We need a robot that patrols high-voltage substation yards on its own, so our utility customers can stop sending people out at night. It has to read gauges, find hot spots, listen for discharges and speak a warning. It must look all round, and from straight overhead to 25° below level. Leave room for 1.5 kg of extra sensors on the cameras later. Plan on 120 a year.

It drives straight through 800 mm gates and into a dock bay 800 mm long. Keep it under 1.2 m tall in any pose and under 80 kg. It should do at least 1 m/s, run 5 hours on a charge, clear 50 mm stones, and climb and hold on 15° ramps, also with the power gone. Weather is -25 to +50 °C, IP55. The docks exist: two sprung contacts reach out, one above the other, at 324 and 357 mm off the ground, 54.6 V at 10 A. The yards have RFID tags in the ground and 5.8 GHz radio. It must stop before it touches anyone in its path, and that can't depend on our software.

Build cost should land near €25,000 including sensors, and I don't want more than €60,000 in tooling for the whole thing. We have our own machine shop, sheet-metal shop, printers and assembly. Suppliers nearby do casting, forging, plastic and rubber moulding, forming, extrusion, gears, grinding, coating and circuit boards.

## Design

**What the yard asks for**

1. **Loads.** I budget 65 kg, but adding up the pieces gives an estimate of 72 kg, so I size on 72. A 15° ramp pulls back with 72 × 9.81 × sin 15° = 183 N. On two 260 mm wheels that is 11.9 N m each.
2. **Energy.** 260 W for 5 h is 1,300 Wh. A 48 V, 30 Ah lithium iron phosphate pack holds 1,440 Wh and suits the docks' 54.6 V.

**Getting over gravel and round corners**

3. **Two driven wheels in front, two sprung casters behind.** Four driven wheels would scrub sideways when turning. At a side friction of 0.5 and this wheelbase, that costs about 10 N m at each of four wheels, and two more drives. The casters swing out to 216 + 50 + 75 = 341 mm from the centreline, which still passes the gate.
4. **Staggered motors.** Motor and reducer are 196 mm long, and only 272 mm lies between the gear covers, so two can't stand in line. A 2:1 spur pair offsets each motor 54 mm from its axle, one forward and one back. The same module, turned half round, serves both sides.
5. **Wheel torque.** A 0.64 N m servo through 16:1 and 2:1 gives 20.5 N m before losses, rated 18. At just under 3,000 rpm the robot does 1.27 m/s. The 45 N m peak puts 22.5 N m on a 40 N m reducer. The outer axle bearing (6205) carries about 580 N from the wheel at rest, far below its static rating of 7.8 kN.
6. **Holding without power.** Spring brakes give 0.64 × 32 = 20.5 N m a wheel, against 11.9 straight down the slope and 14 at the worst heading.

**Metal carries, plastic covers**

7. **Frame.** A 5 mm floor plate, folded side members and an 8 mm deck form a box, with a sheet mast on it for the head. Load-bearing shells lose because ASA grows about four times as much as aluminium. At an end panel's outer screws the difference is about 0.7 mm for 50 K. Holes of 5.5 on 4 mm shoulders allow 0.75, and foam seals the joint. The lowest screws, 216 mm under the deck that holds the shell, also shift about 0.8 mm in height, so the shell's holes must be wider.
8. **Shells.** An injection mould for the 650 mm base could take the whole tooling budget, so base, tower and neck are vacuum-formed ASA. The walls lean only 1.2°: at 4° the base would close to 185 mm from the centreline at the deck, whose edge is at 191. Walls this upright grip a raised tool, so the tools collapse.
9. **Nose and sensor pods** have undercuts that would lock a forming tool. They are printed in PA12.

**A head that never unwinds**

10. **One camera on each side of a hollow tilt shaft.** Stacking both on one side would load the tilt bearings one-sidedly. The zoom camera has a wiper; the thermal camera sits opposite. Leads run through the shaft, and a slip ring on the pan spindle allows endless turning.
11. **Worm drives.** Pan and tilt use the same stepper, worm, block and 60-tooth wheel, which saves cost. The 4.1° lead holds the head without a brake while friction stays above about 0.07. A belt drive would need one.
12. **Torque at the head.**
    - Tilt: 1.5 kg at 104 mm asks 1.5 N m. If 5 kg of cameras sat 50 mm off balance, that adds 2.5. Rated 6.
    - Pan: the same 1.5 kg, at up to 188 mm, asks 0.7 N m on a 15° slope, plus about as much to accelerate. Rated 6.
    - Wiper: about 1 N of blade force at 72 mm asks under 0.1 N m. The motor gives 0.3.

**Stopping without software**

13. **A safety relay** takes the stop button, bumper edge and scanner field, and acts on the servo drives over leads of its own. The centre of mass is estimated 147 mm behind the axle and 361 high, so the casters lift at 9.81 × 147/361 = 4.0 m/s². The controlled ramp is therefore 2.1 m/s²: 0.38 m from 1.27 m/s, about 0.5 m with reaction, or 1.1 m if the ramp fails. The field reaches 1.3 m.

**Power, air and wiring**

14. The 14 kg battery slides out at the rear on acetal strips. Two fans blow in through filtered hoods, and air leaves at the tower's back.
15. Motor leads enter through glands in the floor. Head and nose leads end in plug blocks on the mast, reached through hand holes in the neck.

**Bought in:** battery, servos, reducers, drives, casters, steppers, worm wheels, slip ring, bearings, seals, cameras, lidar, scanner, sonars, computer, radio, safety relay.

**Making 120 a year**

- Frame plates, brackets, panels and battery box: aluminium, laser-cut, bent where needed. One flat pattern each, no tooling.
- Gear cases and covers: 6061 milled, bearing seats bored in one set-up. Castings would need patterns and still need boring.
- Axles: 42CrMo4, turned and ground. Gears and pinions: 16MnCr5, hobbed and case-hardened.
- Pan and tilt shafts, hubs, sleeves and flanges: turned. Worm blocks: milled.
- Head frame and camera tubes: 6063 extrusions, sawn and drilled. Screw lumps and board slots come free with the section.
- Tyres: natural rubber, cured onto turned rims.
- Gaskets, light guides and grilles: cut from sheet.

**Assembly, from the floor up**

1. Build both wheel drives; bolt them and the casters to the floor plate.
2. Add belly guard, bumper, side members with servo drives, antenna socket, power tray and battery box. Close with the deck.
3. Fit mast, computer and radio; lay the harness.
4. Lower the base shell with its end frames, screw these through the doors, then fit the antenna.
5. Lower the tower with nose, lidar and scanner.
6. Build the head on the bench, draw its leads through the tilt shaft, join it to the neck, lower both and plug in.
7. Slide in the battery, close the panels, fit the wheels.

For service, the battery comes out at the rear, and neck and tower lift off once unscrewed and unplugged.

**Check against the brief**

The low scanners, tail-first climbing and speed limit for descents asked for below aren't in the model that follows yet; all three hold up its release.

- All-round view, overhead to 25° below: met; endless pan, +90° to -30°.
- Gauges, heat, sound, spoken warning: equipment fitted; performance to be tested. The microphone feeds an audio input; we must ask whether discharges are to be heard in ultrasound, which needs another sensor.
- 1.5 kg extra: met in torque, **missed** in mount and leads. The model has no fixing for the sensors, and all three ports of the head's Ethernet switch are taken; both have to be worked out once the sensors are chosen.
- 800 mm gate: met; 535 mm wide, 682 with both casters swung out.
- 800 mm bay: met, 704 mm.
- Under 1.2 m: met; 994 mm level, 1,044 looking 30° down.
- Under 80 kg: not shown yet; 73.5 by estimate with the extra sensors, but without the low scanners and the larger pack; to be added up again and weighed.
- 1 m/s: met, 1.27.
- 5 hours: 5.5 by calculation with a new pack, **missed** once age or cold takes a tenth of its 1,440 Wh. It needs a larger pack, whose size has to be worked out; cold running to be tested.
- 50 mm clearance: met; 80 under the gear cases, 62 under the caster arms.
- 15° ramps: torque and brakes met; grip to be tested when climbing, **missed** after backing down. Nose up, the driven wheels carry only 41% of the weight and need a friction of 0.63, doubtful when wet. Backing down swings the casters forward; then it is 24% and 1.06, so the robot must descend nose first. It must also climb tail first, guarded by the rear scanner below and by drop sensors at the tail, which now has none: the driven wheels then carry 82% and need 0.32. Above 1.3 m/s² uphill, or 18 N m a wheel, the casters would lift and the robot could tip over its nose, so the servo drives must be set to pull tail first with 16 N m a wheel at most. That leaves (2 × 16/0.13 - 183)/72 = 0.9 m/s².
- IP55, -25 to +50 °C: to be tested, above all the fan hoods and the shell seals. How warm battery and computer get at +50 °C must be calculated first.
- Dock contacts, radio: met; strips centred at 324 and 357 mm, 5.8 GHz bridge. Tags: reader fitted 100 mm up; its range can't be judged until we learn the tags' type and depth.
- Stops before touching anyone: met by calculation ahead at scan height, except in docking, where the field is off; **missed** otherwise. The scanner looks out some 550 mm up, so lower obstacles depend on sonars and lidar slowing the robot to 0.1 m/s, where the bumper's 15 mm of give is enough. Behind there are only sonars. Safety-rated scanners low at the front and rear must see a person lying down and work the relay, in docking with a field cut to the dock's outline. Even from 150 mm up their beams meet a 15° slope 150/tan 15° = 560 mm past its foot, so the relay must shorten the 1.3 m field while the robot creeps across there. They cost money and some of the bay's spare 96 mm.
- €25,000 and €60,000: not costed, so neither is shown; quotes for parts, forming tools, extrusion dies and tyre mould must settle them. Formed shells, sheet metal, shared drive modules and shared worm drives serve both.

Still open: the neck hides about 104° behind the lidar, which the rear scanner must cover; worm holding under vibration needs a test, and the steppers need brakes if it slips.

Not accepted: a power loss while descending 15° can briefly lift the casters, and so can any emergency stop, since they lift there from 1.3 m/s²; at full speed the robot could tip. Something other than our software must slow it before it noses onto a ramp, so far that no stop there can tip it, even with the brakes' delay. On the level, too, a power loss brakes with 2 × 20.5/0.13/72 = 4.4 m/s², above the 4.0 that lifts the casters; how far they rise is still to be calculated.

design.py (build123d, millimetres) builds the pieces and their assembly, and ends with product, the parts list, where each made piece names the folder of its shop programs. Its other words: bodies: what moves as one, the first standing still; joins: how the copies of a body hold; joints: a tree, each at 0 in the pose drawn; couples: gears, screws, belts and cables; rolls: how it runs on the floor; cables: drawn only; order: each copy with the way it comes from, and how far; show: about six seconds of the product at work; along: threaded on before the wire is fixed; yearly: how many are made in a year; spec: the ratings, loads, sizes and flows of such a product; drives: what moves each axis; tools: tool points with their payload. Part 1 of 5:

FILE: design.py
"""Substation inspection patrol robot: two driven wheels, two casters, a lidar and a pan-tilt head with two cameras.

x runs across the robot (its left is +x), -y is forward, the origin lies on the floor under the drive axle.
"""
import math
from functools import cache

from build123d import *


# ---------------------------------------------------------------- axes
WHEEL_D, WHEEL_W, TRACK = 260, 60, 470
AXLE_Z = WHEEL_D / 2
CASTER_X, CASTER_Y, CASTER_D, CASTER_W, TRAIL, CASTER_TURNS = 216, 376, 150, 44, 50, (0, 8)
PAN_Y, TILT_Z = 173, 900
CAMERA_X, CAMERA_Z = 157, 916
WIPER_AT, WIPER_PARK, WIPER_L = (14, -39), 200, 72
TILT_RANGE, WIPER_SWEEP = (-30, 90), 125

TIGHT, SLIP = 0.02, 0.02  # of bearing seats and dowel holes in aluminium: pressed, and slid in with retaining compound
EDGE_BREAK = 0.4  # of milled edges that a hand meets

# ---------------------------------------------------------------- shells
WALL, DRAFT = 3, 1.2
LEAN = math.tan(math.radians(DRAFT))
HEM_Z, DECK_Z, HUMP_Z, HUMP_Y = 172, 400, 446, 403
BASE_HALF, FRONT_Y, REAR_Y = 203.5, -169, 483
MID_Y = (FRONT_Y + REAR_Y) / 2
SKIRT_X, FENDER_R, ARCH_R, TAIL_Z = 266, 152, 138, 296
DECK_OPENING = (260, 350, 85)  # width, length, middle
DOOR = (352, 182, 113)  # width, height, middle above the hem
GASKET_T, GASKET_SET = 3, 2  # the foam between the shells, free and squeezed
PANEL_FOAM, PANEL_SET, LEDGE_FOAM, LEDGE_SET = 4, 2.5, 5, 3.2  # the same under long covers, and where a shell must grow and shrink against the frame
FOOT_Z, CREASE_Z, LEDGE_Z, NECK_Z = DECK_Z + GASKET_SET + WALL, 588, 678, 758
TOWER_HALF, TOWER_FRONT, TOWER_REAR = (165, 107), (-125, -38), (290, 260)  # at the foot, at the crease
RECESS_X = 119
LEDGE_OPENING, NOSE_OPENING = (168, 204, 135), (150, 62, 635)
UPSTAND = (182, 218, 11)  # width, length and height of the rim round the ledge's opening, inside the neck
BULGE_TOP, BEZEL = [(-115, 519), (-40, 530)], (80, 33, 3)
OUTLETS, AIR_HOLE = [(-55, 115), (55, 115)], 76  # across and up the tower's back
NECK_HALF, NECK_Y = 99, (10, 252)
NECK_COVER, NECK_COVER_AT, NECK_OPENING, LIGHT_GUIDE_T = (156, 56), (111, 38), (128, 42), 2
HATCH_FRAME, HATCH_FRAME_T = (166, 66), 4
GRILLE, GRILLE_X, GRILLE_H = (42, 48), 57, 36
NOSE_TOP, NOSE_PLAY = LEDGE_Z + 1, 0.8  # nose and lidar ring stand clear of the formed wall, whose thickness strays
NOSE_LAP = (4, 0)  # behind the tower's crease, at the top and at the chin: the cheeks end in a blunt land on the tower's round corners
NOSE_SIDE = [(-136, NOSE_TOP), (-163, 636), (-163, 617), (-159, 603), (-131, 562)]
NOSE_NOTCH, NOSE_NOTCH_Z = [(43, -149, 8), (57, -179)], 637
CHIN_W, CHIN_Z, SCANNER_Y = 132, 601, -99
LIDAR_Y, LIDAR_D, LIDAR_Z, LIDAR_H = -67, 116, 688, 70
NOSE_LAMPS = [(x, 627) for x in (-88, 88)]
NOSE_SCREWS, NOSE_BOSS_D = [(x, h) for x in (-87, 87) for h in (22, 72)], 12  # across, above the crease
POD_X, POD_SIDE = 257, [(-84, 376), (-108, 367), (-135, 332), (-115, 280)]
POD_SCREWS, POD_CABLE, POD_CABLE_D = [(-90, 350), (-45, 315)], (-72, 331), 14  # y, z
ANTENNA_AT, STOP_AT = (-232, 420), (-57, 446)
ANTENNA_COLLAR, ANTENNA_SEAT_Z, ANTENNA_LEAD_Z, ANTENNA_LEAD_D = 26, TAIL_Z - 6, 222, 12  # the post passes the shell freely and stands on the frame
KEY_AT, POWER_LAMP_AT = (-152, 22), (-106, 20)  # across, above the deck

# ---------------------------------------------------------------- end panels (across, above the hem)
PANEL, PANEL_T, PANEL_MID = (388, 218), 2, 111
PANEL_SCREWS = [*((49 * i, 9) for i in range(-3, 4)), *((49 * i, 213) for i in (-3, -1, 1, 3)), *((x, h) for x in (-187, 187) for h in (52, 112, 172))]
CONTACT, CONTACT_HS, CONTACT_STUD_X = (164, 23), (152, 185), 60
BLOCK_STUDS = [(x, h) for x in (-93, 93) for h in (142, 194)]
BEACONS, BEACON = [(-127, 159), (127, 159)], (34, 7)
SONARS, DOCK_AT = [(-156, 69), (156, 69)], (0, 92)
FANS, FAN_PITCH, MAIN_SWITCH_AT, RELEASE_AT = [(-70, 140), (70, 140)], 71.5, (0, 66), (60, 66)
BUMPER_L, BUMPER_Z, BUMPER_H, BUMPER_Y, BUMPER_BRACKET_X = 490, 161.5, 19, -158.5, 135
EDGE_DEEP, DOCK_PROUD = 27, 10  # the safety edge leads the docking sensor by 15, in which the robot stops
READER_X, READER_Y, READER_W, READER_Z = 69, -150, 72, 100
BUMPER_BRACKET_T, READER_T, BACKING_T = 4, 4, 3

# ---------------------------------------------------------------- frame
FLOOR_Z, FLOOR_T, FLOOR_HALF, FLOOR_FRONT = 190, 5, 197, -157
FLOOR_TOP = FLOOR_Z + FLOOR_T
FRAME_T, FRAME_X, FLANGE_X, DECK_T, END_FRAME_W, END_FRAME_T = 3, 191, 174, 8, 385, 4
FRAME_TOP = DECK_Z - WALL - DECK_T
FOOT_YS, TOWER_SCREW_YS, DECK_SCREW_YS = (-135, 130, 184, 449), (-42, 195), (34, 280)
FLANGE_LEG, END_SCREW_X, END_SCREW_HS, SONAR_WAY, POD_LEAD_WINDOW = 25, 170, (36, 112, 186), 28, (50, 36, 340)  # window: length, height, middle
FLANK_SEAL_Z, FLANK_SEAL_L, CORNER_SEAL = 313, 627, (7, 24)
MAST_HALF, MAST_DEPTH, MAST_TOP, MAST_Z = 80, 110, 736, DECK_Z - WALL
MAST_FOOT_X, MAST_FOOT_YS, MAST_FLANGE_X, MAST_SCREW_ZS = 93, (-34, 0, 34), 64, (425, 600, 640)
SHELF_Z, SHELF_HALF, SHELF_SCREWS = 660, 58, [(x, y) for x in (-50, 50) for y in (62, 96)]
PLUG_BLOCK_X, PLUG_BLOCK_Z, PLUG_BLOCK_SCREWS = 69, 685, [(0, 31), (0, 43)]
HEAD_PLATE_T, HEAD_PLATE_SCREWS = 4, [(y, z) for y in (-30, -6) for z in (704, 720)]
BATTERY, BATTERY_Y, BATTERY_FOOT_X, BATTERY_FOOT_YS, RETAINER_Z, RETAINER_T = (220, 270, 172), 300, 128, (-105, 0, 105), 310, 4
STRIP, STRIP_X, STRIP_SCREWS = (30, 246, 3), 92, [(0, -90), (0, 90)]  # the battery's slides and pads
GLAND_X, FRONT_GLAND, EDGE_LEAD_X, GUARD_HALF, GUARD_Z = 128, (-136, -98), -100, 94, 90
EARTH_AT, DRAINS, EDGE_LEAD_D = (135, 90), [(0, -135), (0, 455)], 7
TRAY, TRAY_Y, TRAY_Z, TRAY_T = (218, 272), 14, FLOOR_TOP + 12, 4
SERVO_Y, SERVO_Z, SERVO_PITCH = 17, 295, (100, 94)
CHASSIS_BOARD, CHASSIS_BOARD_AT, BOARD_T, BOARD_SPACER = (140, 90), (-59, 42), 1.6, 8
CHASSIS_BOARD_HOLES = [(x, y) for x in (-65, 0, 65) for y in (-40, 40)]
CONVERTER_ATS, CONTACTOR_AT, RAIL_AT, FUSE_AT = [(18, 21), (78, 21)], (44, 104), (0, -84), (149, 345)
COMPUTER_Z, SWITCH_Z, RADIO_Z, IMU_Y = 510, 570, 480, 0

# ---------------------------------------------------------------- wheel drive (z runs outward from the gear case's split face)
SPLIT_X, GEAR_MODULE, GEAR_TEETH, PINION_TEETH, REDUCER_RATIO = 152, 1.5, 48, 24, 16
CENTRES = GEAR_MODULE * (GEAR_TEETH + PINION_TEETH) / 2
CASE_T, CASE_BOSS_T, COVER_T, CASE_TOP = 32, 48, 16, FLOOR_Z - AXLE_Z
CASE_BORES = [(52 + SLIP, 37), (46, 39), (42, 46), (30, 48)]  # diameter, depth: 6205 seat, relief, seal seat, lip
GEAR_ROOM, PINION_ROOM = (80, 21), (46, 21)
NOSE_BORES = [(37 - TIGHT, 28.2), (33, 29)]  # 6805 seat and relief, for the pinion's nose
CASE_SEAL_RS, CASE_GROOVE, GREASE_AT = (42.2, 33.2), (2, 1.15), (13, 30)  # round axle and pinion; width, depth
COVER_SCREWS = [(-41, 36), (-34, -34), (30, -44), (82, -39), (82, 39), (30, 44)]
COVER_DOWELS = [(-44, 22), (86, -27)]
CASE_FOOT_SCREWS = [(x, z) for x in (-24, 60) for z in (9, 21)]
GEAR_Z, GEAR_W, HUB_Z, WHEEL_Z = 3, 16, 52, TRACK / 2 - SPLIT_X
REDUCER_L, SERVO_MOTOR_L = 84, 112
AXLE_KEYS = [(8, 7, 14, 10.5, 25), (6, 6, 28, 70, 20)]  # DIN 6885: width, height, length, place, shaft
PINION_KEY = (5, 5, 22, 5, 14)

# ---------------------------------------------------------------- head
HEAD_HALF, HEAD_DEEP, HEAD_Z, EAVE_Z, RIDGE_Z, RIDGE_HALF = 73, 85, 768, 893, 938, 15
HEAD_WALL, HEAD_FLOOR, SIDE_T = 5, 8, 8
HEAD_IN = HEAD_HALF - SIDE_T
SIDE_SCREWS = [(y, z) for s in (-1, 1) for y, z in ((s * 76, 776.5), (s * 68, 895))]
SIDE_DOWELS = [(-64, 775.5), (64, 775.5)]
HEAD_BOARD, HEAD_BOARD_Y, HEAD_BOARD_Z = (129, 104), -57, 832.2
WORM_D, WORM_LEAD, WORM_TEETH, WORM_CENTRES, WORM_RISE = 14, 3.15, 60, 37.1, 34  # module 1
WORM_BLOCK, WORM_BLOCK_TOP, WORM_RELIEF_R, WORM_SET_Y = (42, 64), 19, 32.5, 19.5
WORM_BLOCK_SCREWS, HOME_SCREWS = [(-9, -24), (-9, 24)], [(-7, -11), (-7, 11)]
NEMA_PITCH, STEPPER_L = 31, 40  # NEMA 17
PAN_Z, WORM_Z, TILT_WHEEL_X = NECK_Z - WALL, HEAD_Z + HEAD_FLOOR + WORM_RISE, HEAD_IN - WORM_RISE
SLEEVE_D, SLEEVE_L, SLEEVE_PCD, FLANGE_PCD, STOP_R = 60, 18, 52, 48, 24.5
CAMERA, CAMERA_FRONT, CAMERA_L = (86, 110), 87, 206
FRONT_CAP_T, REAR_CAP_T, CAMERA_GASKET = 12, 8, 0.8
TUBE_Z0, TUBE_Z1 = REAR_CAP_T + CAMERA_GASKET, CAMERA_L - FRONT_CAP_T - CAMERA_GASKET
TILT_IN_CAMERA = (TILT_Z - CAMERA_Z, CAMERA_FRONT + CAMERA_L - PAN_Y)  # up, forward from the rear face
TIE_RODS = [(x, y) for x in (-36.5, 36.5) for y in (-48.5, 48.5)]
SLED_Y, SLED_T, SLED_SCREWS, MODULE_SCREWS = -26, 3, [(-29.5, -14), (29.5, -14)], [(x, z) for x in (-16, 16) for z in (115, 165)]
ZOOM_WINDOW, THERMAL_WINDOW = (52, 5), (40, 1)  # diameter, height above the housing's middle
HEAD_SWITCH_SCREWS, PARK_R = [(-16, 30), (16, 30)], 26
HOOD_R, HOOD_ANGLE, HOOD_T, HOOD_Z, HOOD_SPACER, HOOD_SCREW_ZS = 90, 67, 2, (-10, 213), 18.5, (45, 165)
FITTING_D, FITTING_X, FITTING_SCREW_ZS, FITTING_CABLE_Z = 44, 29, (62, 74), 100


# ================================================================ modelling helpers
def ring(count, pcd, start=0):
    return [(pcd / 2 * math.cos(a), pcd / 2 * math.sin(a)) for a in (math.radians(start + 360 * i / count) for i in range(count))]


def grid(x, y, at=(0, 0)):
    return [(at[0] + i * x / 2, at[1] + j * y / 2) for i in (-1, 1) for j in (-1, 1)]


def frame(origin, z, x=(1, 0, 0)):
    return Plane(origin, x_dir=x, z_dir=z).location


def spots(points, z=0, on=Location(), under=False):
    """Places on a face, each with its z pointing out of the work: where a hole starts or a screw's head bears."""
    return [on * Pos(x, y, z) * Rot(180 * under, 0, 0) for x, y in points]


def within(frames, places):
    return [f * p for f in frames for p in places]


def outline(points, inset=0):
    """A polygon in which a third number rounds that corner."""
    with BuildSketch() as sketch:
        Polygon(*[p[:2] for p in points], align=None)
        for p in points:
            if len(p) > 2:
                fillet(sketch.vertices().sort_by_distance((p[0], p[1], 0))[0], p[2])
        if inset:
            offset(amount=-inset, kind=Kind.INTERSECTION)
    face = sketch.face()
    return face if face.normal_at().Z > 0 else -face


def mirrored(points):
    """The right half of an outline, completed by its left half."""
    return [*points, *((-p[0], *p[1:]) for p in points[::-1])]


def contour(profile):
    """Radius and height along a turned profile of (diameter, z); a third number chamfers that corner."""
    points, out = [Vector(p[0] / 2, p[1]) for p in profile], []
    for i, (p, here) in enumerate(zip(profile, points)):
        near = (points[i - 1], points[(i + 1) % len(points)])
        out += [here + (v - here).normalized() * p[2] for v in near] if len(p) > 2 else [here]
    return [(v.X, v.Y) for v in out]


def turn(profile, mode=Mode.ADD):
    with BuildSketch(Plane.XZ) as section:
        Polygon(*contour(profile), align=None)
    revolve(section.sketch, Axis.Z, mode=mode)


def prism(face, plane, start, end, mode=Mode.ADD):
    extrude(plane.offset(start).location * face, end - start, dir=plane.z_dir, mode=mode)


def corners(width, height, radius, at):
    return [(at[0] + i * width / 2, at[1] + j * height / 2, *([radius] if radius else [])) for i, j in ((-1, -1), (1, -1), (1, 1), (-1, 1))]


def pad(width, height, radius=0, at=(0, 0)):
    return outline(corners(width, height, radius, at))


def oval(length, width, at=(0, 0), angle=0):
    with BuildSketch() as sketch:
        with Locations(at):
            SlotOverall(length, width, rotation=angle)
    return sketch.face()


def disc(d, at=(0, 0)):
    return Pos(at) * Face(Wire.make_circle(d / 2))


def block(width, depth, z0, z1, at=(0, 0), radius=0, mode=Mode.ADD):
    prism(pad(width, depth, radius, at), Plane.XY, z0, z1, mode)


def rod(places, d, z0, z1, mode=Mode.ADD):
    with Locations(*[p * Pos(0, 0, (z0 + z1) / 2) for p in places]):
        Cylinder(d / 2, z1 - z0, mode=mode)


def drill(places, d, depth, start=0):
    rod(places, d, -depth, -start, Mode.SUBTRACT)


def tap(places, d, depth):
    """A blind thread, drilled three pitches deeper."""
    drill(places, d, depth)
    drill(places, d - PITCH[d], depth + 3 * PITCH[d])


def countersink(places, d, depth, below=0):
    drill(places, CLEAR[d], depth)
    with Locations(*places):
        Cone(d / 2, 1.12 * d + below, 0.62 * d + below, align=(Align.CENTER, Align.CENTER, Align.MAX), mode=Mode.SUBTRACT)


def facet(a, b, c, inside, inset=0):
    """Cuts away what lies beyond the plane through three points."""
    a, b, c = map(Vector, (a, b, c))
    normal = (b - a).cross(c - a).normalized()
    normal *= -1 if normal.dot(Vector(inside) - a) > 0 else 1
    split(bisect_by=Plane(a - normal * inset, z_dir=normal), keep=Keep.BOTTOM)


def creases(part, hollow, above=-1e9):
    """The sharp inside (hollow) or outside edges of a solid."""
    sides = {}
    for face in part.faces():
        for edge in face.edges():
            sides.setdefault(edge, []).append(face)
    found = []
    for edge, faces in sides.items():
        if len(faces) == 2 and (point := edge @ 0.5).Z > above:
            a, b = (face.normal_at(point) for face in faces)
            if a.get_angle(b) > 3 and part.is_inside(point + (a - b).normalized() * 0.1) == hollow:
                found.append(edge)
    return found


def fold(a, b, t, *bends, on=Plane.XY):
    """Flanges on the edge a-b of a sheet that lies left of it, from z = 0 to t. Each bend is (degrees up, straight after it), with an inside radius of t."""
    a, b = on.from_local_coords(a), on.from_local_coords(b)
    along = (b - a).normalized()
    with BuildSketch(Plane(a, x_dir=along.cross(on.z_dir), z_dir=-along)) as section:
        with BuildLine():
            point, way = Vector(0, t / 2), Vector(1, 0)
            for angle, straight in bends:
                arc = JernArc(point, way, 1.5 * t, angle)
                way = arc % 1
                point = Line(arc @ 1, arc @ 1 + way * straight) @ 1
        trace(line_width=t)
    extrude(section.sketch, (b - a).length, dir=along)


def teeth(module, count, backlash, helix=0):
    """The section of a 20 degree involute gear with a tooth on +x."""
    m = module / math.cos(math.radians(helix))
    pressure = math.atan(math.tan(math.radians(20)) * m / module)
    pitch = m * count / 2
    base, root, tip = pitch * math.cos(pressure), pitch - 1.25 * module, pitch + module
    involute = lambda a: math.tan(a) - a
    half = lambda r: (math.pi * m / 2 - backlash) / (2 * pitch) + involute(pressure) - involute(math.acos(min(base / r, 1)))
    polar = lambda r, a: (r * math.cos(a), r * math.sin(a))
    low, step = max(root, base), 2 * math.pi / count
    with BuildSketch() as sketch:
        with BuildLine():
            for i in range(count):
                for side in (-1, 1):
                    ThreePointArc(*[polar(r, i * step + side * half(r)) for r in (low, (low + tip) / 2, tip)])
                    if low > root:
                        Line(*[polar(r, i * step + side * half(r)) for r in (root, low)])
                Line(*[polar(tip, i * step + side * half(tip)) for side in (-1, 1)])
                Line(polar(root, i * step + half(root)), polar(root, (i + 1) * step - half(root)))
        make_face()
    return sketch.face()


def key_seat(key):
    """A shaft's keyway, open toward +x."""
    width, height, length, z, shaft = key
    prism(oval(length, width, (0, z), 90), Plane.YZ, shaft / 2 - KEY_DEPTH[width], shaft, Mode.SUBTRACT)


def keyway_top(key):
    return key[4] / 2 - KEY_DEPTH[key[0]] + key[1] + 0.3


def keyway(key, z0, z1):
    """A hub's keyway, toward +x."""
    block(keyway_top(key), key[0], z0, z1, (keyway_top(key) / 2, 0), mode=Mode.SUBTRACT)


PITCH = {2.5: 0.45, 3: 0.5, 4: 0.7, 5: 0.8, 6: 1, 8: 1.25}
CLEAR = {3: 3.4, 4: 4.5, 5: 5.5, 6: 6.6, 8: 9}
CLINCH = {4: (5.4, 7.9, 2), 5: (6.4, 8.7, 2), 6: (8.7, 11, 4)}  # hole, body, height
KEY_DEPTH = {5: 3, 6: 3.5, 8: 4}
PANEL_HOLE = 22.4  # for M22 panel fittings
SHOULDER_D, STOP_PIN_D, TOWER_SLEEVE_D, TOWER_HOLE = 4, 5, 8, 10.5
HERE, FLIP, HALF_TURN = [Location()], Rot(180, 0, 0), Rot(0, 0, 180)

# ================================================================ places
COS, SIN = math.cos(math.radians(DRAFT)), math.sin(math.radians(DRAFT))
ABOUT_MIDDLE = Pos(0, MID_Y) * HALF_TURN * Pos(0, -MID_Y)
FRONT = frame((0, FRONT_Y, HEM_Z), (0, -COS, SIN))
REAR = ABOUT_MIDDLE * FRONT
ENDS = [FRONT, REAR]
PANELS = FRONT_PANEL, REAR_PANEL = within(ENDS, [Pos(0, 0, PANEL_SET)])
END_FRAMES = within(ENDS, [Pos(0, 0, -WALL - PANEL_SET)])
HUMP = frame((0, HUMP_Y, DECK_Z), (0, -COS, SIN))
SLOPE = frame((0, TOWER_FRONT[0], FOOT_Z), (0, FOOT_Z - CREASE_Z, TOWER_FRONT[1] - TOWER_FRONT[0]))
TIE_MOUNTS = spots([(-143, 15), (143, 15)], on=SLOPE)
TOWER_OUTLETS = spots(OUTLETS, on=frame((0, TOWER_REAR[0], FOOT_Z), (0, CREASE_Z - FOOT_Z, TOWER_REAR[0] - TOWER_REAR[1]), (-1, 0, 0)))
BULGE = frame((0, *BULGE_TOP[0]), (0, BULGE_TOP[0][1] - BULGE_TOP[1][1], BULGE_TOP[1][0] - BULGE_TOP[0][0]))
NOSE_BACK = frame((0, TOWER_FRONT[1], CREASE_Z), (0, -COS, SIN))
NECK_FRONT = frame((0, NECK_Y[0], LEDGE_Z), (0, -COS, SIN))
NECK_SIDES = [frame((s * NECK_HALF, NECK_COVER_AT[0], LEDGE_Z), (s * COS, 0, SIN), (0, s, 0)) * Pos(0, NECK_COVER_AT[1]) for s in (1, -1)]
NECK_COVER_SCREWS = [(-71, 0), (71, 0)]
NECK_SCREWS = grid(124, 116)
GRILLES = spots([(-GRILLE_X, GRILLE_H), (GRILLE_X, GRILLE_H)], on=NECK_FRONT)
TOWER_SCREWS = [(x, y) for x in (FLANGE_X, -FLANGE_X) for y in TOWER_SCREW_YS]
DECK_SCREWS = [(x, y) for x in (FLANGE_X, -FLANGE_X) for y in DECK_SCREW_YS]
FOOT_SCREWS = [(x, y) for x in (FLANGE_X, -FLANGE_X) for y in FOOT_YS]
END_SCREWS = [(x, h) for x in (END_SCREW_X, -END_SCREW_X) for h in END_SCREW_HS]
LIDAR, LIDAR_SCREWS, SCANNER_SCREWS = Pos(0, LIDAR_Y), ring(3, 84, -90), [(-46, 0), (46, 0)]


def inner_flank(y, z, side=1):
    """A place on the inside of the base shell's flank."""
    return frame((side * (BASE_HALF - (z - HEM_Z) * LEAN - WALL), y, z), (-side * COS, 0, -SIN), (0, 1, 0))


def pod_window(side=1):
    (y0, z0), (y1, z1) = POD_SIDE[2:]
    return frame((side * 229, (y0 + y1) / 2, (z0 + z1) / 2), (0, z1 - z0, y0 - y1))


# ================================================================ shells
@cache
def base_body(inset):
    """The base with its hump, skirts and fenders. With inset = WALL it is the forming tool."""
    low = HEM_Z - 37
    lean = lambda z: (z - HEM_Z) * LEAN
    with BuildPart() as hull:
        side = [(FRONT_Y + lean(low), low), (FRONT_Y + lean(DECK_Z), DECK_Z, 8), (HUMP_Y, DECK_Z, 4), (HUMP_Y + (HUMP_Z - DECK_Z) * LEAN, HUMP_Z, 8),
                (REAR_Y - lean(HUMP_Z), HUMP_Z, 10), (REAR_Y - lean(low), low)]
        prism(outline(side, inset), Plane.YZ, -220, 220)
        prism(outline(mirrored([(BASE_HALF - lean(z), z) for z in (100, 470)]), inset), Plane.XZ, -600, 600, Mode.INTERSECT)
        fillet(creases(hull.part, False, low + 10), 7 - inset)
    with BuildPart() as skirt:
        with BuildSketch(Plane.YZ.offset(180)):
            with Locations((0, AXLE_Z)):
                Circle(FENDER_R - inset)
            add(outline([(0, 100), (0, 235), (312, 235), (368, TAIL_Z, 16), (459, TAIL_Z, 26), (471, 100)], inset))
        extrude(amount=100)
        prism(outline([(170, 120), (280, 120), (280, 245), (170, 284)], inset), Plane.XZ, -400, 0)
        prism(outline([(190 - inset, low + 10 - inset), (SKIRT_X - lean(low + 10), low + 10 - inset), (SKIRT_X - lean(320), 320), (190 - inset, 320)], inset), Plane.XZ, -600, 600, Mode.INTERSECT)
        fillet(creases(skirt.part, True), 25 + inset)
        fillet([e for e in skirt.faces().sort_by(Axis.X)[-1].edges() if e.center().Z > low + 11], 10 - inset)
    with BuildPart() as body:
        add([hull.part, skirt.part, skirt.part.mirror(Plane.YZ)])
        fillet(creases(body.part, True, low + 11), 5 + inset)
    return body.part


DOOR_RIM = corners(*DOOR[:2], 10, (0, DOOR[2]))


def door_opening():
    return outline(DOOR_RIM)


def deck_opening():
    return pad(*DECK_OPENING[:2], 20, (0, DECK_OPENING[2]))


def flank_spots(points):
    return [inner_flank(*p, side) * Pos(0, 0, -WALL) * FLIP for side in (1, -1) for p in points]


# The holes round screws are wide, so that the shells can grow in the sun.
BASE_HOLES = [(flank_spots(POD_SCREWS), CLEAR[4]), (flank_spots([POD_CABLE]), POD_CABLE_D), (within(ENDS, spots(PANEL_SCREWS)), SHOULDER_D + 1.5), (spots(TOWER_SCREWS, DECK_Z), TOWER_HOLE), (spots(DECK_SCREWS, DECK_Z), 12),
              (spots([STOP_AT], HUMP_Z) + spots([KEY_AT], on=HUMP), PANEL_HOLE), (spots([ANTENNA_AT], TAIL_Z), ANTENNA_COLLAR + 4), (spots([POWER_LAMP_AT], on=HUMP), 5.1)]


@cache
def make_base_shell():
    with BuildPart() as shell:
        add(base_body(0))
        add(base_body(WALL), mode=Mode.SUBTRACT)
        split(bisect_by=Plane.XY.offset(HEM_Z))
        for side in (1, -1):
            rod([frame((0, 0, AXLE_Z), (side, 0, 0), (0, 1, 0))], 2 * ARCH_R, 240, 280, Mode.SUBTRACT)
        for end in ENDS:
            prism(door_opening(), Plane(end), -6, 2, Mode.SUBTRACT)
        prism(deck_opening(), Plane.XY, DECK_Z - 5, DECK_Z + 2, Mode.SUBTRACT)
        for places, d in BASE_HOLES:
            drill(places, d, WALL + 2)
    return shell.part


@cache
def tower_body(inset):
    """The tower with its recesses, bulge, upstand and flange. With inset = WALL it is the forming tool."""
    low, rise = FOOT_Z - 12, (LEDGE_Z - CREASE_Z) * LEAN
    foot = lambda pair: pair[0] + (pair[0] - pair[1]) * (FOOT_Z - low) / (CREASE_Z - FOOT_Z)
    with BuildPart() as recess:
        prism(outline([(222, 416), (226, 600), (-100, 600), (-100, 416)], -inset), Plane.YZ, 90, 200)
        facet((RECESS_X + 2, 0, 416), (RECESS_X + 2, 1, 416), (RECESS_X - 1, 0, 550), (200, 0, 500), -inset)
        facet((161, -74, 416), (RECESS_X + 1, -10, 550), (RECESS_X + 2, -5, 416), (200, 0, 500), -inset)  # a bevel in place of an undercut
        fillet(recess.edges(), 8 + inset)
    with BuildPart() as bulge:
        prism(outline([(-164.5, low - 6), *BULGE_TOP, (-108, low - 6)], inset), Plane.YZ, -200, 200)
        for s in (1, -1):
            facet((s * 91, -158, FOOT_Z), (s * 80, -115, 519), (s * 108, -125, FOOT_Z), (0, -100, 450), inset)
        fillet(bulge.edges(), 7 - inset)
    with BuildPart() as upstand:
        extrude(Pos(0, LEDGE_OPENING[2], LEDGE_Z - 5) * pad(UPSTAND[0] - 2 * inset, UPSTAND[1] - 2 * inset, 17 - inset), UPSTAND[2] + 5 - inset, taper=3)
        fillet(upstand.faces().sort_by(Axis.Z)[-1].edges(), 6 - inset)
    with BuildPart() as body:
        prism(outline(mirrored([(foot(TOWER_HALF), low), (TOWER_HALF[1], CREASE_Z, 15), (TOWER_HALF[1] - rise, LEDGE_Z)]), inset), Plane.XZ, -400, 400)
        prism(outline([(foot(TOWER_FRONT), low), (TOWER_FRONT[1], CREASE_Z, 15), (TOWER_FRONT[1] + rise, LEDGE_Z), (TOWER_REAR[1] - rise, LEDGE_Z),
                       (TOWER_REAR[1], CREASE_Z, 15), (foot(TOWER_REAR), low)], inset), Plane.YZ, -200, 200, Mode.INTERSECT)
        fillet(creases(body.part, False, low + 5), 6.5 - inset)
        add([recess.part, recess.part.mirror(Plane.YZ)], mode=Mode.SUBTRACT)
        fillet(creases(body.part, False, low + 5), 6 - inset)
        add([bulge.part, upstand.part])
        split(bisect_by=Plane.XY.offset(low + 4))
        fillet(creases(body.part, True, low + 5), 3 + inset)
        block(590, 690, low - 10, FOOT_Z - inset, (0, 65))
        fillet(creases(body.part, True), 2.5 + inset)
    return body.part


def tower_flange():
    return outline(mirrored([(98, -163, 8), (116, -134, 8), (187, -134, 12), (187, 298, 12)]))


def ledge_opening():
    return pad(*LEDGE_OPENING[:2], 10, (0, LEDGE_OPENING[2]))


def nose_opening():
    return pad(*NOSE_OPENING[:2], 6, (0, NOSE_OPENING[2]))


OUTLET_SCREWS = within(TOWER_OUTLETS, spots(grid(FAN_PITCH, FAN_PITCH)))
TOWER_HOLES = [(spots(TOWER_SCREWS, FOOT_Z), TOWER_HOLE), (TIE_MOUNTS, CLEAR[3]), (spots(NOSE_SCREWS, on=NOSE_BACK), 5), (OUTLET_SCREWS, CLEAR[4])]


@cache
def make_tower_shell():
    with BuildPart() as shell:
        add(tower_body(0))
        add(tower_body(WALL), mode=Mode.SUBTRACT)
        prism(tower_flange(), Plane.XY, FOOT_Z - WALL, NECK_Z, Mode.INTERSECT)
        prism(ledge_opening(), Plane.XY, LEDGE_Z, LEDGE_Z + UPSTAND[2] + 2, Mode.SUBTRACT)
        prism(nose_opening(), Plane.XZ, 28, 45, Mode.SUBTRACT)
        drill(TOWER_OUTLETS, AIR_HOLE, WALL + 1, -1)
        for places, d in TOWER_HOLES:
            drill(places, d, WALL + 1)
    return shell.part


@cache
def neck_body(inset):
    rise = lambda z: (z - LEDGE_Z) * LEAN
    heights = (LEDGE_Z - 20, NECK_Z)
    with BuildPart() as body:
        prism(outline(mirrored([(NECK_HALF - rise(z), z) for z in heights]), inset), Plane.XZ, -300, 0)
        prism(outline([*((NECK_Y[1] - rise(z), z) for z in heights), *((NECK_Y[0] + rise(z), z) for z in heights[::-1])], inset), Plane.YZ, -120, 120, Mode.INTERSECT)
        fillet(creases(body.part, False, LEDGE_Z), 7 - inset)
    return body.part


NECK_HOLE = 125
NECK_HOLES = [(spots(NECK_SCREWS, NECK_Z, Pos(0, PAN_Y)), 5.5), (within(NECK_SIDES, spots(NECK_COVER_SCREWS)), SHOULDER_D + 1)]


@cache
def make_neck_shell():
    with BuildPart() as shell:
        add(neck_body(0))
        add(neck_body(WALL), mode=Mode.SUBTRACT)
        split(bisect_by=Plane.XY.offset(LEDGE_Z + LEDGE_SET))
        drill(spots([(0, PAN_Y)], NECK_Z), NECK_HOLE, 5)
        for places, d in NECK_HOLES:
            drill(places, d, WALL + 2)
        for side in NECK_SIDES:
            prism(pad(*NECK_OPENING, 6), Plane(side), -5, 2, Mode.SUBTRACT)
        for grille in GRILLES:
            prism(pad(*GRILLE, 3.5), Plane(grille), -5, 2, Mode.SUBTRACT)
    return shell.part


def nose_body(inset):
    half, middle = TOWER_HALF[1] - 1, (0, -90, 620)
    top, chin = (TOWER_FRONT[1] + lap + 5 * inset for lap in NOSE_LAP)
    with BuildPart() as notch:
        prism(outline(mirrored(NOSE_NOTCH), -inset), Plane.XY, NOSE_NOTCH_Z - inset, NOSE_TOP + 1)
        fillet([e for e in notch.faces().sort_by(Axis.Z)[0].edges() if e.center().Y > NOSE_NOTCH[1][1] + 1], 3 + inset)
    with BuildPart() as body:
        prism(outline([(top, NOSE_TOP), *NOSE_SIDE, (chin, NOSE_SIDE[-1][1])], inset), Plane.YZ, inset - half, half - inset)
        for s in (1, -1):
            facet((s * half, -96, NOSE_TOP), (s * 93, *NOSE_SIDE[0]), (s * 101, *NOSE_SIDE[1]), middle, inset)
            facet((s * half, -104, NOSE_SIDE[-1][1]), (s * 95, *NOSE_SIDE[-1]), (s * 101, *NOSE_SIDE[2]), middle, inset)
        if not inset:
            fillet([e for e in body.edges() if e.center().Y < chin - 1], 2)
        add(notch.part, mode=Mode.SUBTRACT)
        block(CHIN_W + 2 * inset, 160, 540, CHIN_Z + inset, (0, -137 + inset), 24 + inset, Mode.SUBTRACT)
    return body.part


def nose_window():
    """The tower's opening, as it lies on the nose's back."""
    return pad(*NOSE_OPENING[:2], 6, (0, NOSE_OPENING[2] - CREASE_Z))


@cache
def make_nose():
    # a piece of its own, since the chin would lock a forming tool
    lidar_screws = spots(LIDAR_SCREWS, NOSE_TOP, LIDAR)
    scanner_screws = spots(SCANNER_SCREWS, CHIN_Z, Pos(0, SCANNER_Y), under=True)
    lamps = spots(NOSE_LAMPS, -NOSE_SIDE[1][0], Plane.XZ.location)
    with BuildPart() as nose:
        add(nose_body(0))
        add(nose_body(2.5), mode=Mode.SUBTRACT)
        add(Pos(0, -NOSE_PLAY, NOSE_PLAY) * tower_body(0), mode=Mode.SUBTRACT)
        prism(pad(209, 85.5, at=(0, 46.5)) - nose_window(), Plane(NOSE_BACK), GASKET_SET, GASKET_SET + 2.5)  # the gasket's flange
        rod(spots(NOSE_SCREWS, on=NOSE_BACK), NOSE_BOSS_D, 0, 12)
        drill(spots(NOSE_SCREWS, on=NOSE_BACK, under=True), 5, 9)
        prism(outline([(-154, CHIN_Z), (-152.8, CHIN_Z), (-124.8, 560), (-126, 560)]), Plane.YZ, -CHIN_W / 2 - 0.8, CHIN_W / 2 + 0.8, Mode.SUBTRACT)  # the seam in the chin's cheeks
        rod(lidar_screws, 14, SHELF_Z + 4 - NOSE_TOP, -1)
        rod(scanner_screws, 11, -8, -1)
        rod(lamps, 19, -12, -1)
        drill(lidar_screws, 5, 20)
        drill(scanner_screws, 4, 6)
        drill(lamps, 14.2, 14, -1)
        drill(spots([(0, LIDAR_Y)], NOSE_TOP), 24, 4)
        drill(spots([(0, SCANNER_Y + 8)], CHIN_Z, under=True), 16, 4)
        drill(spots(LIDAR_SCREWS, 610, LIDAR), 10, 60)  # the driver's way to the lidar screws
    return nose.part


def pod_body(inset):
    with BuildPart() as body:
        prism(outline([*POD_SIDE, (-95, 228), (80, 228), (80, 264)], inset), Plane.YZ, 190 - inset, POD_X - inset)
        facet((POD_X, -140, 0), (POD_X, -140, 1), (250, -14, 0), (210, -80, 300), inset)
        facet((250, -14, 0), (250, -14, 1), (200, 45, 0), (210, -80, 300), inset)
        if not inset:
            fillet([e for e in body.edges() if e.center().X > 191 and e.center().Z > 229], 4)
    return body.part


POD_WINDOW = (36, 42)


@cache
def make_left_pod():
    # a piece of its own, since its window faces down
    screws = [inner_flank(*p) for p in POD_SCREWS]
    with BuildPart() as pod:
        add(pod_body(0))
        add(pod_body(2.5), mode=Mode.SUBTRACT)
        rod(screws, 12, -60, 0)
        add(pod_body(0), mode=Mode.INTERSECT)
        add(base_body(0), mode=Mode.SUBTRACT)
        drill(screws, 5, WALL + 9)
        prism(pad(*POD_WINDOW, 2), Plane(pod_window()), -4, 1, Mode.SUBTRACT)
    return pod.part


@cache
def make_right_pod():
    with BuildPart() as pod:
        add(make_left_pod())
        mirror(about=Plane.YZ, mode=Mode.REPLACE)
    return pod.part


# ================================================================ panels and trim
PANEL_RIM = corners(*PANEL, 5, (0, PANEL_MID))


def panel_blank():
    """Its rim is broken by EDGE_BREAK on both faces after cutting."""
    prism(outline(PANEL_RIM), Plane.XY, 0, PANEL_T)
    drill(spots(PANEL_SCREWS, PANEL_T), SHOULDER_D + 0.4, PANEL_T)
    drill(spots(SONARS, PANEL_T), PANEL_HOLE, PANEL_T)


def contact_openings():
    return [oval(CONTACT[0] + 3, CONTACT[1] + 3, (0, h)) for h in CONTACT_HS]


@cache
def make_front_panel():
    with BuildPart() as panel:
        panel_blank()
        drill(spots([DOCK_AT], PANEL_T), PANEL_HOLE, PANEL_T)
        drill(spots(BLOCK_STUDS, PANEL_T), 4, PANEL_T)
        for opening in contact_openings():
            prism(opening, Plane.XY, 0, PANEL_T, Mode.SUBTRACT)
        for at in BEACONS:
            prism(oval(*BEACON, at), Plane.XY, 0, PANEL_T, Mode.SUBTRACT)
    return panel.part


FAN_SCREWS = [p for at in FANS for p in grid(FAN_PITCH, FAN_PITCH, at)]


@cache
def make_rear_panel():
    with BuildPart() as panel:
        panel_blank()
        drill(spots([MAIN_SWITCH_AT, RELEASE_AT], PANEL_T), PANEL_HOLE, PANEL_T)
        drill(spots(FANS, PANEL_T), AIR_HOLE, PANEL_T)
        drill(spots(FAN_SCREWS, PANEL_T), CLEAR[4], PANEL_T)
    return panel.part


@cache
def make_panel_gasket():  # one on each side of the shell's end wall, which floats between them
    with BuildPart() as gasket:
        prism(outline(PANEL_RIM), Plane.XY, 0, PANEL_FOAM)
        prism(outline(DOOR_RIM), Plane.XY, 0, PANEL_FOAM, Mode.SUBTRACT)
        drill(spots(PANEL_SCREWS, PANEL_FOAM), SHOULDER_D, PANEL_FOAM)
    return gasket.part


@cache
def make_sill_seal():  # pushed down between an end frame and the floor's edge, from one side member to the other
    with BuildPart() as seal:
        block(2 * (FRAME_X - 2 * FRAME_T - FLANGE_LEG), 7, 0, GASKET_T, (0, FLOOR_Z - HEM_Z + 0.5), 1)
    return seal.part


@cache
def make_nose_gasket():
    with BuildPart() as gasket:
        prism(pad(198, 72, 8, (0, NOSE_OPENING[2] - CREASE_Z)) - nose_window(), Plane.XY, 0, GASKET_T)
        drill(spots(NOSE_SCREWS, GASKET_T), NOSE_BOSS_D, GASKET_T)
    return gasket.part


@cache
def make_scanner_bezel():
    width, depth, t = BEZEL
    with BuildPart() as bezel:
        prism(outline(mirrored([(width / 2, 0, 28), (width / 2, depth, 2)])), Plane.XY, 0, t)
    return bezel.part


@cache
def make_tower_gasket():
    rim = mirrored([(96, -160.5, 8), (115, -133, 8), (186, -133, 11), (186, 297, 11)])
    with BuildPart() as gasket:
        prism(outline(rim) - outline(rim, 6), Plane.XY, 0, GASKET_T)
    return gasket.part


@cache
def make_backing_plate():  # spreads a knock on the stop button
    with BuildPart() as plate:
        block(40, 50, 0, BACKING_T, (0, 10), 6)
        drill(spots([(0, 0)], BACKING_T), PANEL_HOLE, BACKING_T)
    return plate.part


CONTACT_STUDS = [(x, h) for h in CONTACT_HS for x in (-CONTACT_STUD_X, CONTACT_STUD_X)]
CONTACT_T, BLOCK_T = 3, 6


@cache
def make_charge_contact():
    with BuildPart() as contact:
        prism(oval(*CONTACT), Plane.XY, 0, CONTACT_T)
        drill(spots([(-CONTACT_STUD_X, 0), (CONTACT_STUD_X, 0)], CONTACT_T), 4, CONTACT_T)
    return contact.part


@cache
def make_contact_block():
    with BuildPart() as plate:
        block(204, 68, -BLOCK_T, 0, (0, sum(CONTACT_HS) / 2 - 0.5), 5)
        drill(spots(BLOCK_STUDS + CONTACT_STUDS), 5, BLOCK_T)
    return plate.part


@cache
def make_neck_cover():
    with BuildPart() as cover:
        block(*NECK_COVER, 0, 3, radius=4)
        drill(spots(NECK_COVER_SCREWS, 3), SHOULDER_D + 0.4, 3)
    return cover.part


@cache
def make_light_guide():
    with BuildPart() as guide:
        block(NECK_COVER[0] + 10, NECK_COVER[1] + 10, 0, LIGHT_GUIDE_T, radius=8)
        block(*NECK_OPENING, 0, LIGHT_GUIDE_T, radius=6, mode=Mode.SUBTRACT)
        drill(spots(NECK_COVER_SCREWS, LIGHT_GUIDE_T), SHOULDER_D + 1, LIGHT_GUIDE_T)
    return guide.part


@cache
def make_hatch_frame():  # backs the shell all round a hand hole, and takes the cover's screws
    with BuildPart() as plate:
        block(*HATCH_FRAME, 0, HATCH_FRAME_T, radius=5)
        block(*NECK_OPENING, 0, HATCH_FRAME_T, radius=6, mode=Mode.SUBTRACT)
        drill(spots(NECK_COVER_SCREWS, HATCH_FRAME_T), 3, HATCH_FRAME_T)
    return plate.part


@cache
def make_cover_gasket():
    with BuildPart() as gasket:
        block(*NECK_COVER, 0, PANEL_FOAM, radius=4)
        block(*NECK_OPENING, 0, PANEL_FOAM, radius=6, mode=Mode.SUBTRACT)
        drill(spots(NECK_COVER_SCREWS, PANEL_FOAM), SHOULDER_D, PANEL_FOAM)
    return gasket.part


@cache
def make_ledge_gasket():
    with BuildPart() as gasket:
        block(2 * NECK_HALF - 1, NECK_Y[1] - NECK_Y[0] - 1, 0, LEDGE_FOAM, (0, sum(NECK_Y) / 2), 6.5)
        block(UPSTAND[0] + 3, UPSTAND[1] + 3, 0, LEDGE_FOAM, (0, LEDGE_OPENING[2]), 18.5, Mode.SUBTRACT)
    return gasket.part


@cache
def make_grille():
    with BuildPart() as grille:
        block(GRILLE[0] + 12, GRILLE[1] + 12, 0, 2, radius=4)
        for x in range(-14, 15, 7):  # the slots stay within the speaker's bonded rim
            prism(oval(round(2 * math.sqrt(16**2 - x**2)) + 3, 3, (x, 0), 90), Plane.XY, 0, 2, Mode.SUBTRACT)
    return grille.part


LIDAR_RING = [(60, 0, 0.5), (122, 0, 0.5), (122, LIDAR_Z - NOSE_TOP, 2), (60, LIDAR_Z - NOSE_TOP, 0.5)]
SUN_CAP = [(0, 0), (LIDAR_D + 1, 0), (LIDAR_D + 1, -2), (124, -2, 0.5), (124, 7, 2), (0, 7)]
POST_SEAT, POST_FOOT = ANTENNA_SEAT_Z - TAIL_Z, ANTENNA_SEAT_Z - TAIL_Z - 14
ANTENNA_POST = [(12, POST_FOOT), (22, POST_FOOT, 1.2), (22, POST_SEAT - 2.5), (19.6, POST_SEAT - 2.5), (19.6, POST_SEAT), (ANTENNA_COLLAR, POST_SEAT), (ANTENNA_COLLAR, 1), (32, 1), (32, 4, 1), (22, 4), (22, 112), (24, 114),
                (24, 129, 1), (14.5, 129, 0.8), (14.5, 109), (12, 109)]
SOCKET_H, SOCKET_FOOT_T, SOCKET_THREAD, SOCKET_SCREWS = ANTENNA_SEAT_Z - FLOOR_TOP, 5.5, 17, ring(3, 42)
ANTENNA_SOCKET = [(20.5, 0), (52, 0, 0.5), (52, SOCKET_FOOT_T), (30, SOCKET_FOOT_T, 1.5), (30, SOCKET_H, 0.5), (20.5, SOCKET_H, 0.9)]
SOCKET_WINDOW = frame((ANTENNA_SOCKET[4][0] / 2, 0, ANTENNA_LEAD_Z - FLOOR_TOP), (1, 0, 0), (0, 0, 1))


@cache
def make_lidar_ring():
    with BuildPart() as base:
        turn(LIDAR_RING)
        drill(spots(LIDAR_SCREWS, LIDAR_Z - NOSE_TOP), CLEAR[4], 10)
    return base.part


@cache
def make_sun_cap():
    with BuildPart() as cap:
        turn(SUN_CAP)
    return cap.part


@cache
def make_antenna_post():
    # M22 x 1.5 at the foot, M16 x 1.5 for the antenna's stud
    with BuildPart() as post:
        turn(ANTENNA_POST)
        drill(spots([(0, 0)], 129), 16, 14)
    return post.part


@cache
def make_antenna_socket():  # stands on the floor plate, so that a pull on the antenna spares the shell
    with BuildPart() as socket:
        turn(ANTENNA_SOCKET)
        drill(spots([(0, 0)], SOCKET_H), 22, SOCKET_THREAD)  # M22 x 1.5
        drill(spots(SOCKET_SCREWS, SOCKET_FOOT_T), CLEAR[5], SOCKET_FOOT_T)
        drill([SOCKET_WINDOW], ANTENNA_LEAD_D, ANTENNA_SOCKET[4][0] / 2)
    return socket.part


BUMPER_SCREWS = [(s * BUMPER_BRACKET_X + x, 0) for s in (1, -1) for x in (-10, 10)]
BUMPER_FOOT_SCREWS, BUMPER_RAIL_T = [(-10, 30), (10, 30)], 12
BUMPER_TAPS = spots([(x, BUMPER_Z - FLOOR_Z) for x, y in BUMPER_FOOT_SCREWS], on=Plane.XZ.location)


@cache
def make_bumper_rail():
    with BuildPart() as rail:
        block(BUMPER_L, BUMPER_H - 1, 0, BUMPER_RAIL_T)
        countersink(spots(BUMPER_SCREWS, BUMPER_RAIL_T), 5, BUMPER_RAIL_T)
        drill(spots([(EDGE_LEAD_X, 0)], BUMPER_RAIL_T), EDGE_LEAD_D, BUMPER_RAIL_T)  # the strip's lead
    return rail.part

@cache
def make_bumper_bracket():
    t, half = BUMPER_BRACKET_T, 29
    with BuildPart() as bracket:
        block(2 * half, 33, -t, 0, (0, 2 * t + 16.5))
        fold((-half, 2 * t), (half, 2 * t), t, (-90, 31), on=Plane.XY.offset(-t))
        drill(spots(BUMPER_FOOT_SCREWS), CLEAR[5], t)
        drill(BUMPER_TAPS, 5, t)
    return bracket.part


READER_SCREWS, READER_FOOT_SCREWS = [(-24, -36), (24, -36)], [(-22, 20), (22, 20)]


@cache
def make_reader_bracket():
    t = READER_T
    with BuildPart() as bracket:
        block(READER_W, 22, -t, 0, (0, 2 * t + 11))
        fold((-READER_W / 2, 2 * t), (READER_W / 2, 2 * t), t, (-90, FLOOR_Z - READER_Z - 2 * t), on=Plane.XY.offset(-t))
        drill(spots(READER_FOOT_SCREWS), CLEAR[5], t)
        drill(spots(READER_SCREWS, on=Plane.XZ.location), CLEAR[4], t)
    return bracket.part


# ================================================================ frame
DRIVES = [turned * frame((SPLIT_X, 0, AXLE_Z), (1, 0, 0), (0, 1, 0)) for turned in (Location(), HALF_TURN)]
CASE_SCREWS = [(s * (SPLIT_X + z), s * x) for s in (1, -1) for x, z in CASE_FOOT_SCREWS]
CASTERS = [Pos(s * CASTER_X, CASTER_Y) for s in (1, -1)]
FORKS = [at * Rot(0, 0, angle) for at, angle in zip(CASTERS, CASTER_TURNS)]
CASTER_WHEELS = [at * frame((0, TRAIL, CASTER_D / 2), (1, 0, 0), (0, 1, 0)) for at in FORKS]
CASTER_STUDS = [p for s in (1, -1) for p in grid(60, 80, (s * CASTER_X, CASTER_Y))]
BUMPER_BRACKETS = [Pos(s * BUMPER_BRACKET_X, BUMPER_Y, FLOOR_Z) for s in (1, -1)]
BUMPER = frame((0, BUMPER_Y, BUMPER_Z), (0, -1, 0))
READER = Pos(READER_X, READER_Y, FLOOR_Z)
GUARD_SCREWS = grid(180, 2 * GUARD_HALF + 26)
BATTERY_AT = Pos(0, BATTERY_Y, FLOOR_TOP) * HALF_TURN  # the box opens toward the rear panel
BATTERY_SCREWS = [(s * BATTERY_FOOT_X, BATTERY_Y + y) for s in (1, -1) for y in BATTERY_FOOT_YS]
SLIDES = within([BATTERY_AT], spots([(-STRIP_X, 0), (STRIP_X, 0)]))
FUSE_HOLDER, CONVERTER, CONTACTOR, RAIL_L = (18, 80, 40), (56, 84, 30), (44, 46, 56), 170


def ears(size):
    """The two screws of a unit that stands on a plate."""
    return [(0, s * (size[1] / 2 + 6)) for s in (1, -1)]


GLANDS = [(GLAND_X, 0), (-GLAND_X, 0), (-FRONT_GLAND[0], FRONT_GLAND[1]), FRONT_GLAND]
TRAY_AT, TRAY_MOUNTS = Pos(0, TRAY_Y, TRAY_Z), grid(194, 220, (0, 14))


@cache
def make_floor_plate():
    with BuildPart() as plate:
        prism(outline(mirrored([(FLOOR_HALF, FLOOR_FRONT, 4), (FLOOR_HALF, 150, 10), (258, 150, 10), (258, 456, 10), (FLOOR_HALF, 456, 6), (FLOOR_HALF, 2 * MID_Y - FLOOR_FRONT, 4)])), Plane.XY, 0, FLOOR_T)
        holes = lambda points, d, on=Location(): drill(spots(points, FLOOR_T, on), d, FLOOR_T)
        holes(CASE_SCREWS + FOOT_SCREWS, CLEAR[6])
        holes(CASTER_STUDS, 8)
        holes(GLANDS + DRAINS, 16)  # M16 x 1.5
        holes(SOCKET_SCREWS, 5, Pos(ANTENNA_AT))
        holes([*GUARD_SCREWS, *BATTERY_SCREWS, EARTH_AT], 5)
        holes(TRAY_MOUNTS, 5, Pos(0, TRAY_Y))
        holes(ears(FUSE_HOLDER), 4, Pos(FUSE_AT))
        holes(READER_FOOT_SCREWS, 5, Pos(READER_X, READER_Y))
        for side in (1, -1):
            holes(BUMPER_FOOT_SCREWS, 5, Pos(side * BUMPER_BRACKET_X, BUMPER_Y))
            holes(STRIP_SCREWS, 3, Pos(side * STRIP_X, BATTERY_Y))
    return plate.part


SIDE_MEMBERS = [turned * frame((FRAME_X, MID_Y, FLOOR_TOP), (-1, 0, 0), (0, -1, 0)) for turned in (Location(), ABOUT_MIDDLE)]
SERVOS = [frame((s * (FRAME_X - FRAME_T), SERVO_Y, SERVO_Z), (-s, 0, 0), (0, -s, 0)) for s in (1, -1)]
SERVO_STUDS = spots(grid(*SERVO_PITCH, (MID_Y - SERVO_Y, SERVO_Z - FLOOR_TOP)) + grid(*SERVO_PITCH, (SERVO_Y - MID_Y, SERVO_Z - FLOOR_TOP)), FRAME_T)
LEAD_HOLE = (ANTENNA_AT[1] - MID_Y, ANTENNA_LEAD_Z - FLOOR_TOP)  # on the right member it passes the antenna's lead; on the left it is plugged


@cache
def make_side_member():
    """A closed wall between the wheel well and the electrics, flanged all round."""
    t, height, leg, inward = FRAME_T, FRAME_TOP - FLOOR_TOP, FLANGE_LEG, SIDE_MEMBERS[0].inverse()
    end = lambda y: MID_Y - FRONT_Y - (WALL + PANEL_SET + END_FRAME_T + 2 * t) / COS - (y + FLOOR_TOP - HEM_Z) * LEAN
    low, high, edge = 2 * t, height - 2 * t, FRAME_X - 2 * t - leg
    with BuildPart() as member:
        prism(outline(mirrored([(end(low), low), (end(high), high)])), Plane.XY, 0, t)
        fold((-end(low), low), (end(low), low), t, (90, leg))
        fold((end(high) - t, high), (t - end(high), high), t, (90, leg))
        fold((end(low), low), (end(high), high), t, (90, leg))
        fold((-end(high), high), (-end(low), low), t, (90, leg))
        for at, side in zip(END_FRAMES, (1, -1)):
            flange = inward * at * Pos(0, 0, -END_FRAME_T)
            prism(pad(leg - t, 8, at=(side * (edge + (leg - t) / 2), FLOOR_TOP - HEM_Z + 4.5)), Plane(flange), -t, 0)  # a toe down to the floor
            drill(spots([(side * END_SCREW_X, h) for h in END_SCREW_HS], on=flange), CLINCH[4][0], t + 0.5, -0.5)
            prism(pad(SONAR_WAY, SONAR_WAY, 8, SONARS[side > 0]), Plane(flange), -t - 0.5, 0.5, Mode.SUBTRACT)
        for x, y in CASE_SCREWS:  # the foot clears the heads of the gear case's screws
            if abs(x) == SPLIT_X + CASE_FOOT_SCREWS[1][1]:
                prism(oval(40, 12, (abs(x) - 14, y if x > 0 else 2 * MID_Y - y)), Plane(inward), FLOOR_TOP, FLOOR_TOP + t, Mode.SUBTRACT)
        for side in (1, -1):  # the pods' leads, above the flank seal
            block(*POD_LEAD_WINDOW[:2], 0, t, (side * (MID_Y - POD_CABLE[0]), POD_LEAD_WINDOW[2] - FLOOR_TOP), 10, Mode.SUBTRACT)
        drill(spots([LEAD_HOLE], t), ANTENNA_LEAD_D, t)
        drill(SERVO_STUDS, 4, t)
        drill(spots([p for p in FOOT_SCREWS if p[0] > 0], FLOOR_TOP + t, inward), CLINCH[6][0], t)
        drill(spots([(FLANGE_X, v) for y in TOWER_SCREW_YS + DECK_SCREW_YS for v in (y, 2 * MID_Y - y)], FRAME_TOP, inward), CLINCH[5][0], t)
    return member.part


@cache
def make_end_frame():
    """Taped to the shell's inner gasket on the bench, and drawn tight on it by four fitting screws while it goes down with the shell; it is then screwed to the side members through the door."""
    with BuildPart() as ring_plate:
        block(END_FRAME_W, PANEL[1], -END_FRAME_T, 0, (0, PANEL_MID), 4)
        block(324, DOOR[1], -END_FRAME_T, 0, (0, DOOR[2]), 10, Mode.SUBTRACT)
        for at in SONARS:
            block(SONAR_WAY, SONAR_WAY, -END_FRAME_T, 0, at, 8, Mode.SUBTRACT)
        drill(spots(PANEL_SCREWS), 3, END_FRAME_T)
        countersink(spots(END_SCREWS), 4, END_FRAME_T)
    return ring_plate.part


MAST = Pos(0, PAN_Y, MAST_Z)
CHEEKS = [MAST * turned * frame((MAST_HALF, 0, 0), (-1, 0, 0), (0, -1, 0)) for turned in (Location(), HALF_TURN)]
MAST_FOOT_SCREWS = [(s * MAST_FOOT_X, PAN_Y + y) for s in (1, -1) for y in MAST_FOOT_YS]
MAST_FACES = [Pos(0, PAN_Y) * turned * frame((0, -MAST_DEPTH / 2, 0), (0, -1, 0)) for turned in (Location(), HALF_TURN)]
MAST_SCREWS = [(s * MAST_FLANGE_X, z) for s in (1, -1) for z in MAST_SCREW_ZS]
IMU_SCREWS = [(-25, IMU_Y), (25, IMU_Y)]
PLUG_BLOCKS = spots([(PLUG_BLOCK_X, PLUG_BLOCK_Z), (-PLUG_BLOCK_X, PLUG_BLOCK_Z)], on=MAST_FACES[0])
CHEEK_TAPS = [tap_at for at, x in zip(MAST_FACES, (PLUG_BLOCK_X, -PLUG_BLOCK_X)) for tap_at in spots(PLUG_BLOCK_SCREWS, on=CHEEKS[0].inverse() * at * Pos(x, PLUG_BLOCK_Z))]


@cache
def make_deck_plate():
    with BuildPart() as plate:
        block(2 * FRAME_X, 400, 0, DECK_T, (0, 100), 10)
        block(120, 94, 0, DECK_T, (0, PAN_Y + 3), 12, Mode.SUBTRACT)
        block(200, 50, 0, DECK_T, (0, -55), 20, Mode.SUBTRACT)
        for side in (1, -1):
            block(90, 90, 0, DECK_T, (side * 95, 55), 20, Mode.SUBTRACT)
        drill(spots(TOWER_SCREWS + DECK_SCREWS, DECK_T), CLEAR[5], DECK_T)
        drill(spots(MAST_FOOT_SCREWS, DECK_T), CLINCH[5][0], DECK_T)
        drill(spots(IMU_SCREWS, DECK_T), 4, DECK_T)
    return plate.part


@cache
def make_mast_cheek():
    t, half, height, inward = FRAME_T, MAST_DEPTH / 2 - 2 * FRAME_T, MAST_TOP - MAST_Z, CHEEKS[0].inverse()
    seat = PAN_Z - HEAD_PLATE_T - MAST_Z
    with BuildPart() as cheek:
        prism(outline(mirrored([(half - 4, 2 * t), (half - 4, 14), (half, 14), (half, height)])), Plane.XY, 0, t)
        fold((4 - half, 2 * t), (half - 4, 2 * t), t, (-90, 25))
        fold((half, 14), (half, height), t, (90, 20))
        fold((-half, height), (-half, 14), t, (90, 20))
        fold((30, height), (-30, height), t, (30, 11))  # leads the head plate's fork in
        for s in (1, -1):  # the head plate's seats
            block(t, seat - height, 3 * t, 2 * t + 20, (s * (MAST_DEPTH - t) / 2, (seat + height) / 2))
        for y in (85, 205):
            prism(oval(90, 50, (0, y), 90), Plane.XY, 0, t, Mode.SUBTRACT)
        drill(spots([(s * y, z - MAST_Z) for s in (1, -1) for y, z in HEAD_PLATE_SCREWS], t), CLINCH[5][0], t)
        drill(spots([p for p in MAST_FOOT_SCREWS if p[0] > 0], MAST_Z + t, inward), CLEAR[5], t)
        for at, x in zip(MAST_FACES, (MAST_FLANGE_X, -MAST_FLANGE_X)):
            drill(spots([(x, z) for z in MAST_SCREW_ZS], on=inward * at), CLINCH[5][0], t)
        drill(CHEEK_TAPS, 4, t)
    return cheek.part


COMPUTER_SCREWS = grid(75, 75, (0, COMPUTER_Z))  # VESA 75
NETWORK_SCREWS = [(x, z) for z in (SWITCH_Z, RADIO_Z) for x in (-30, 30)]
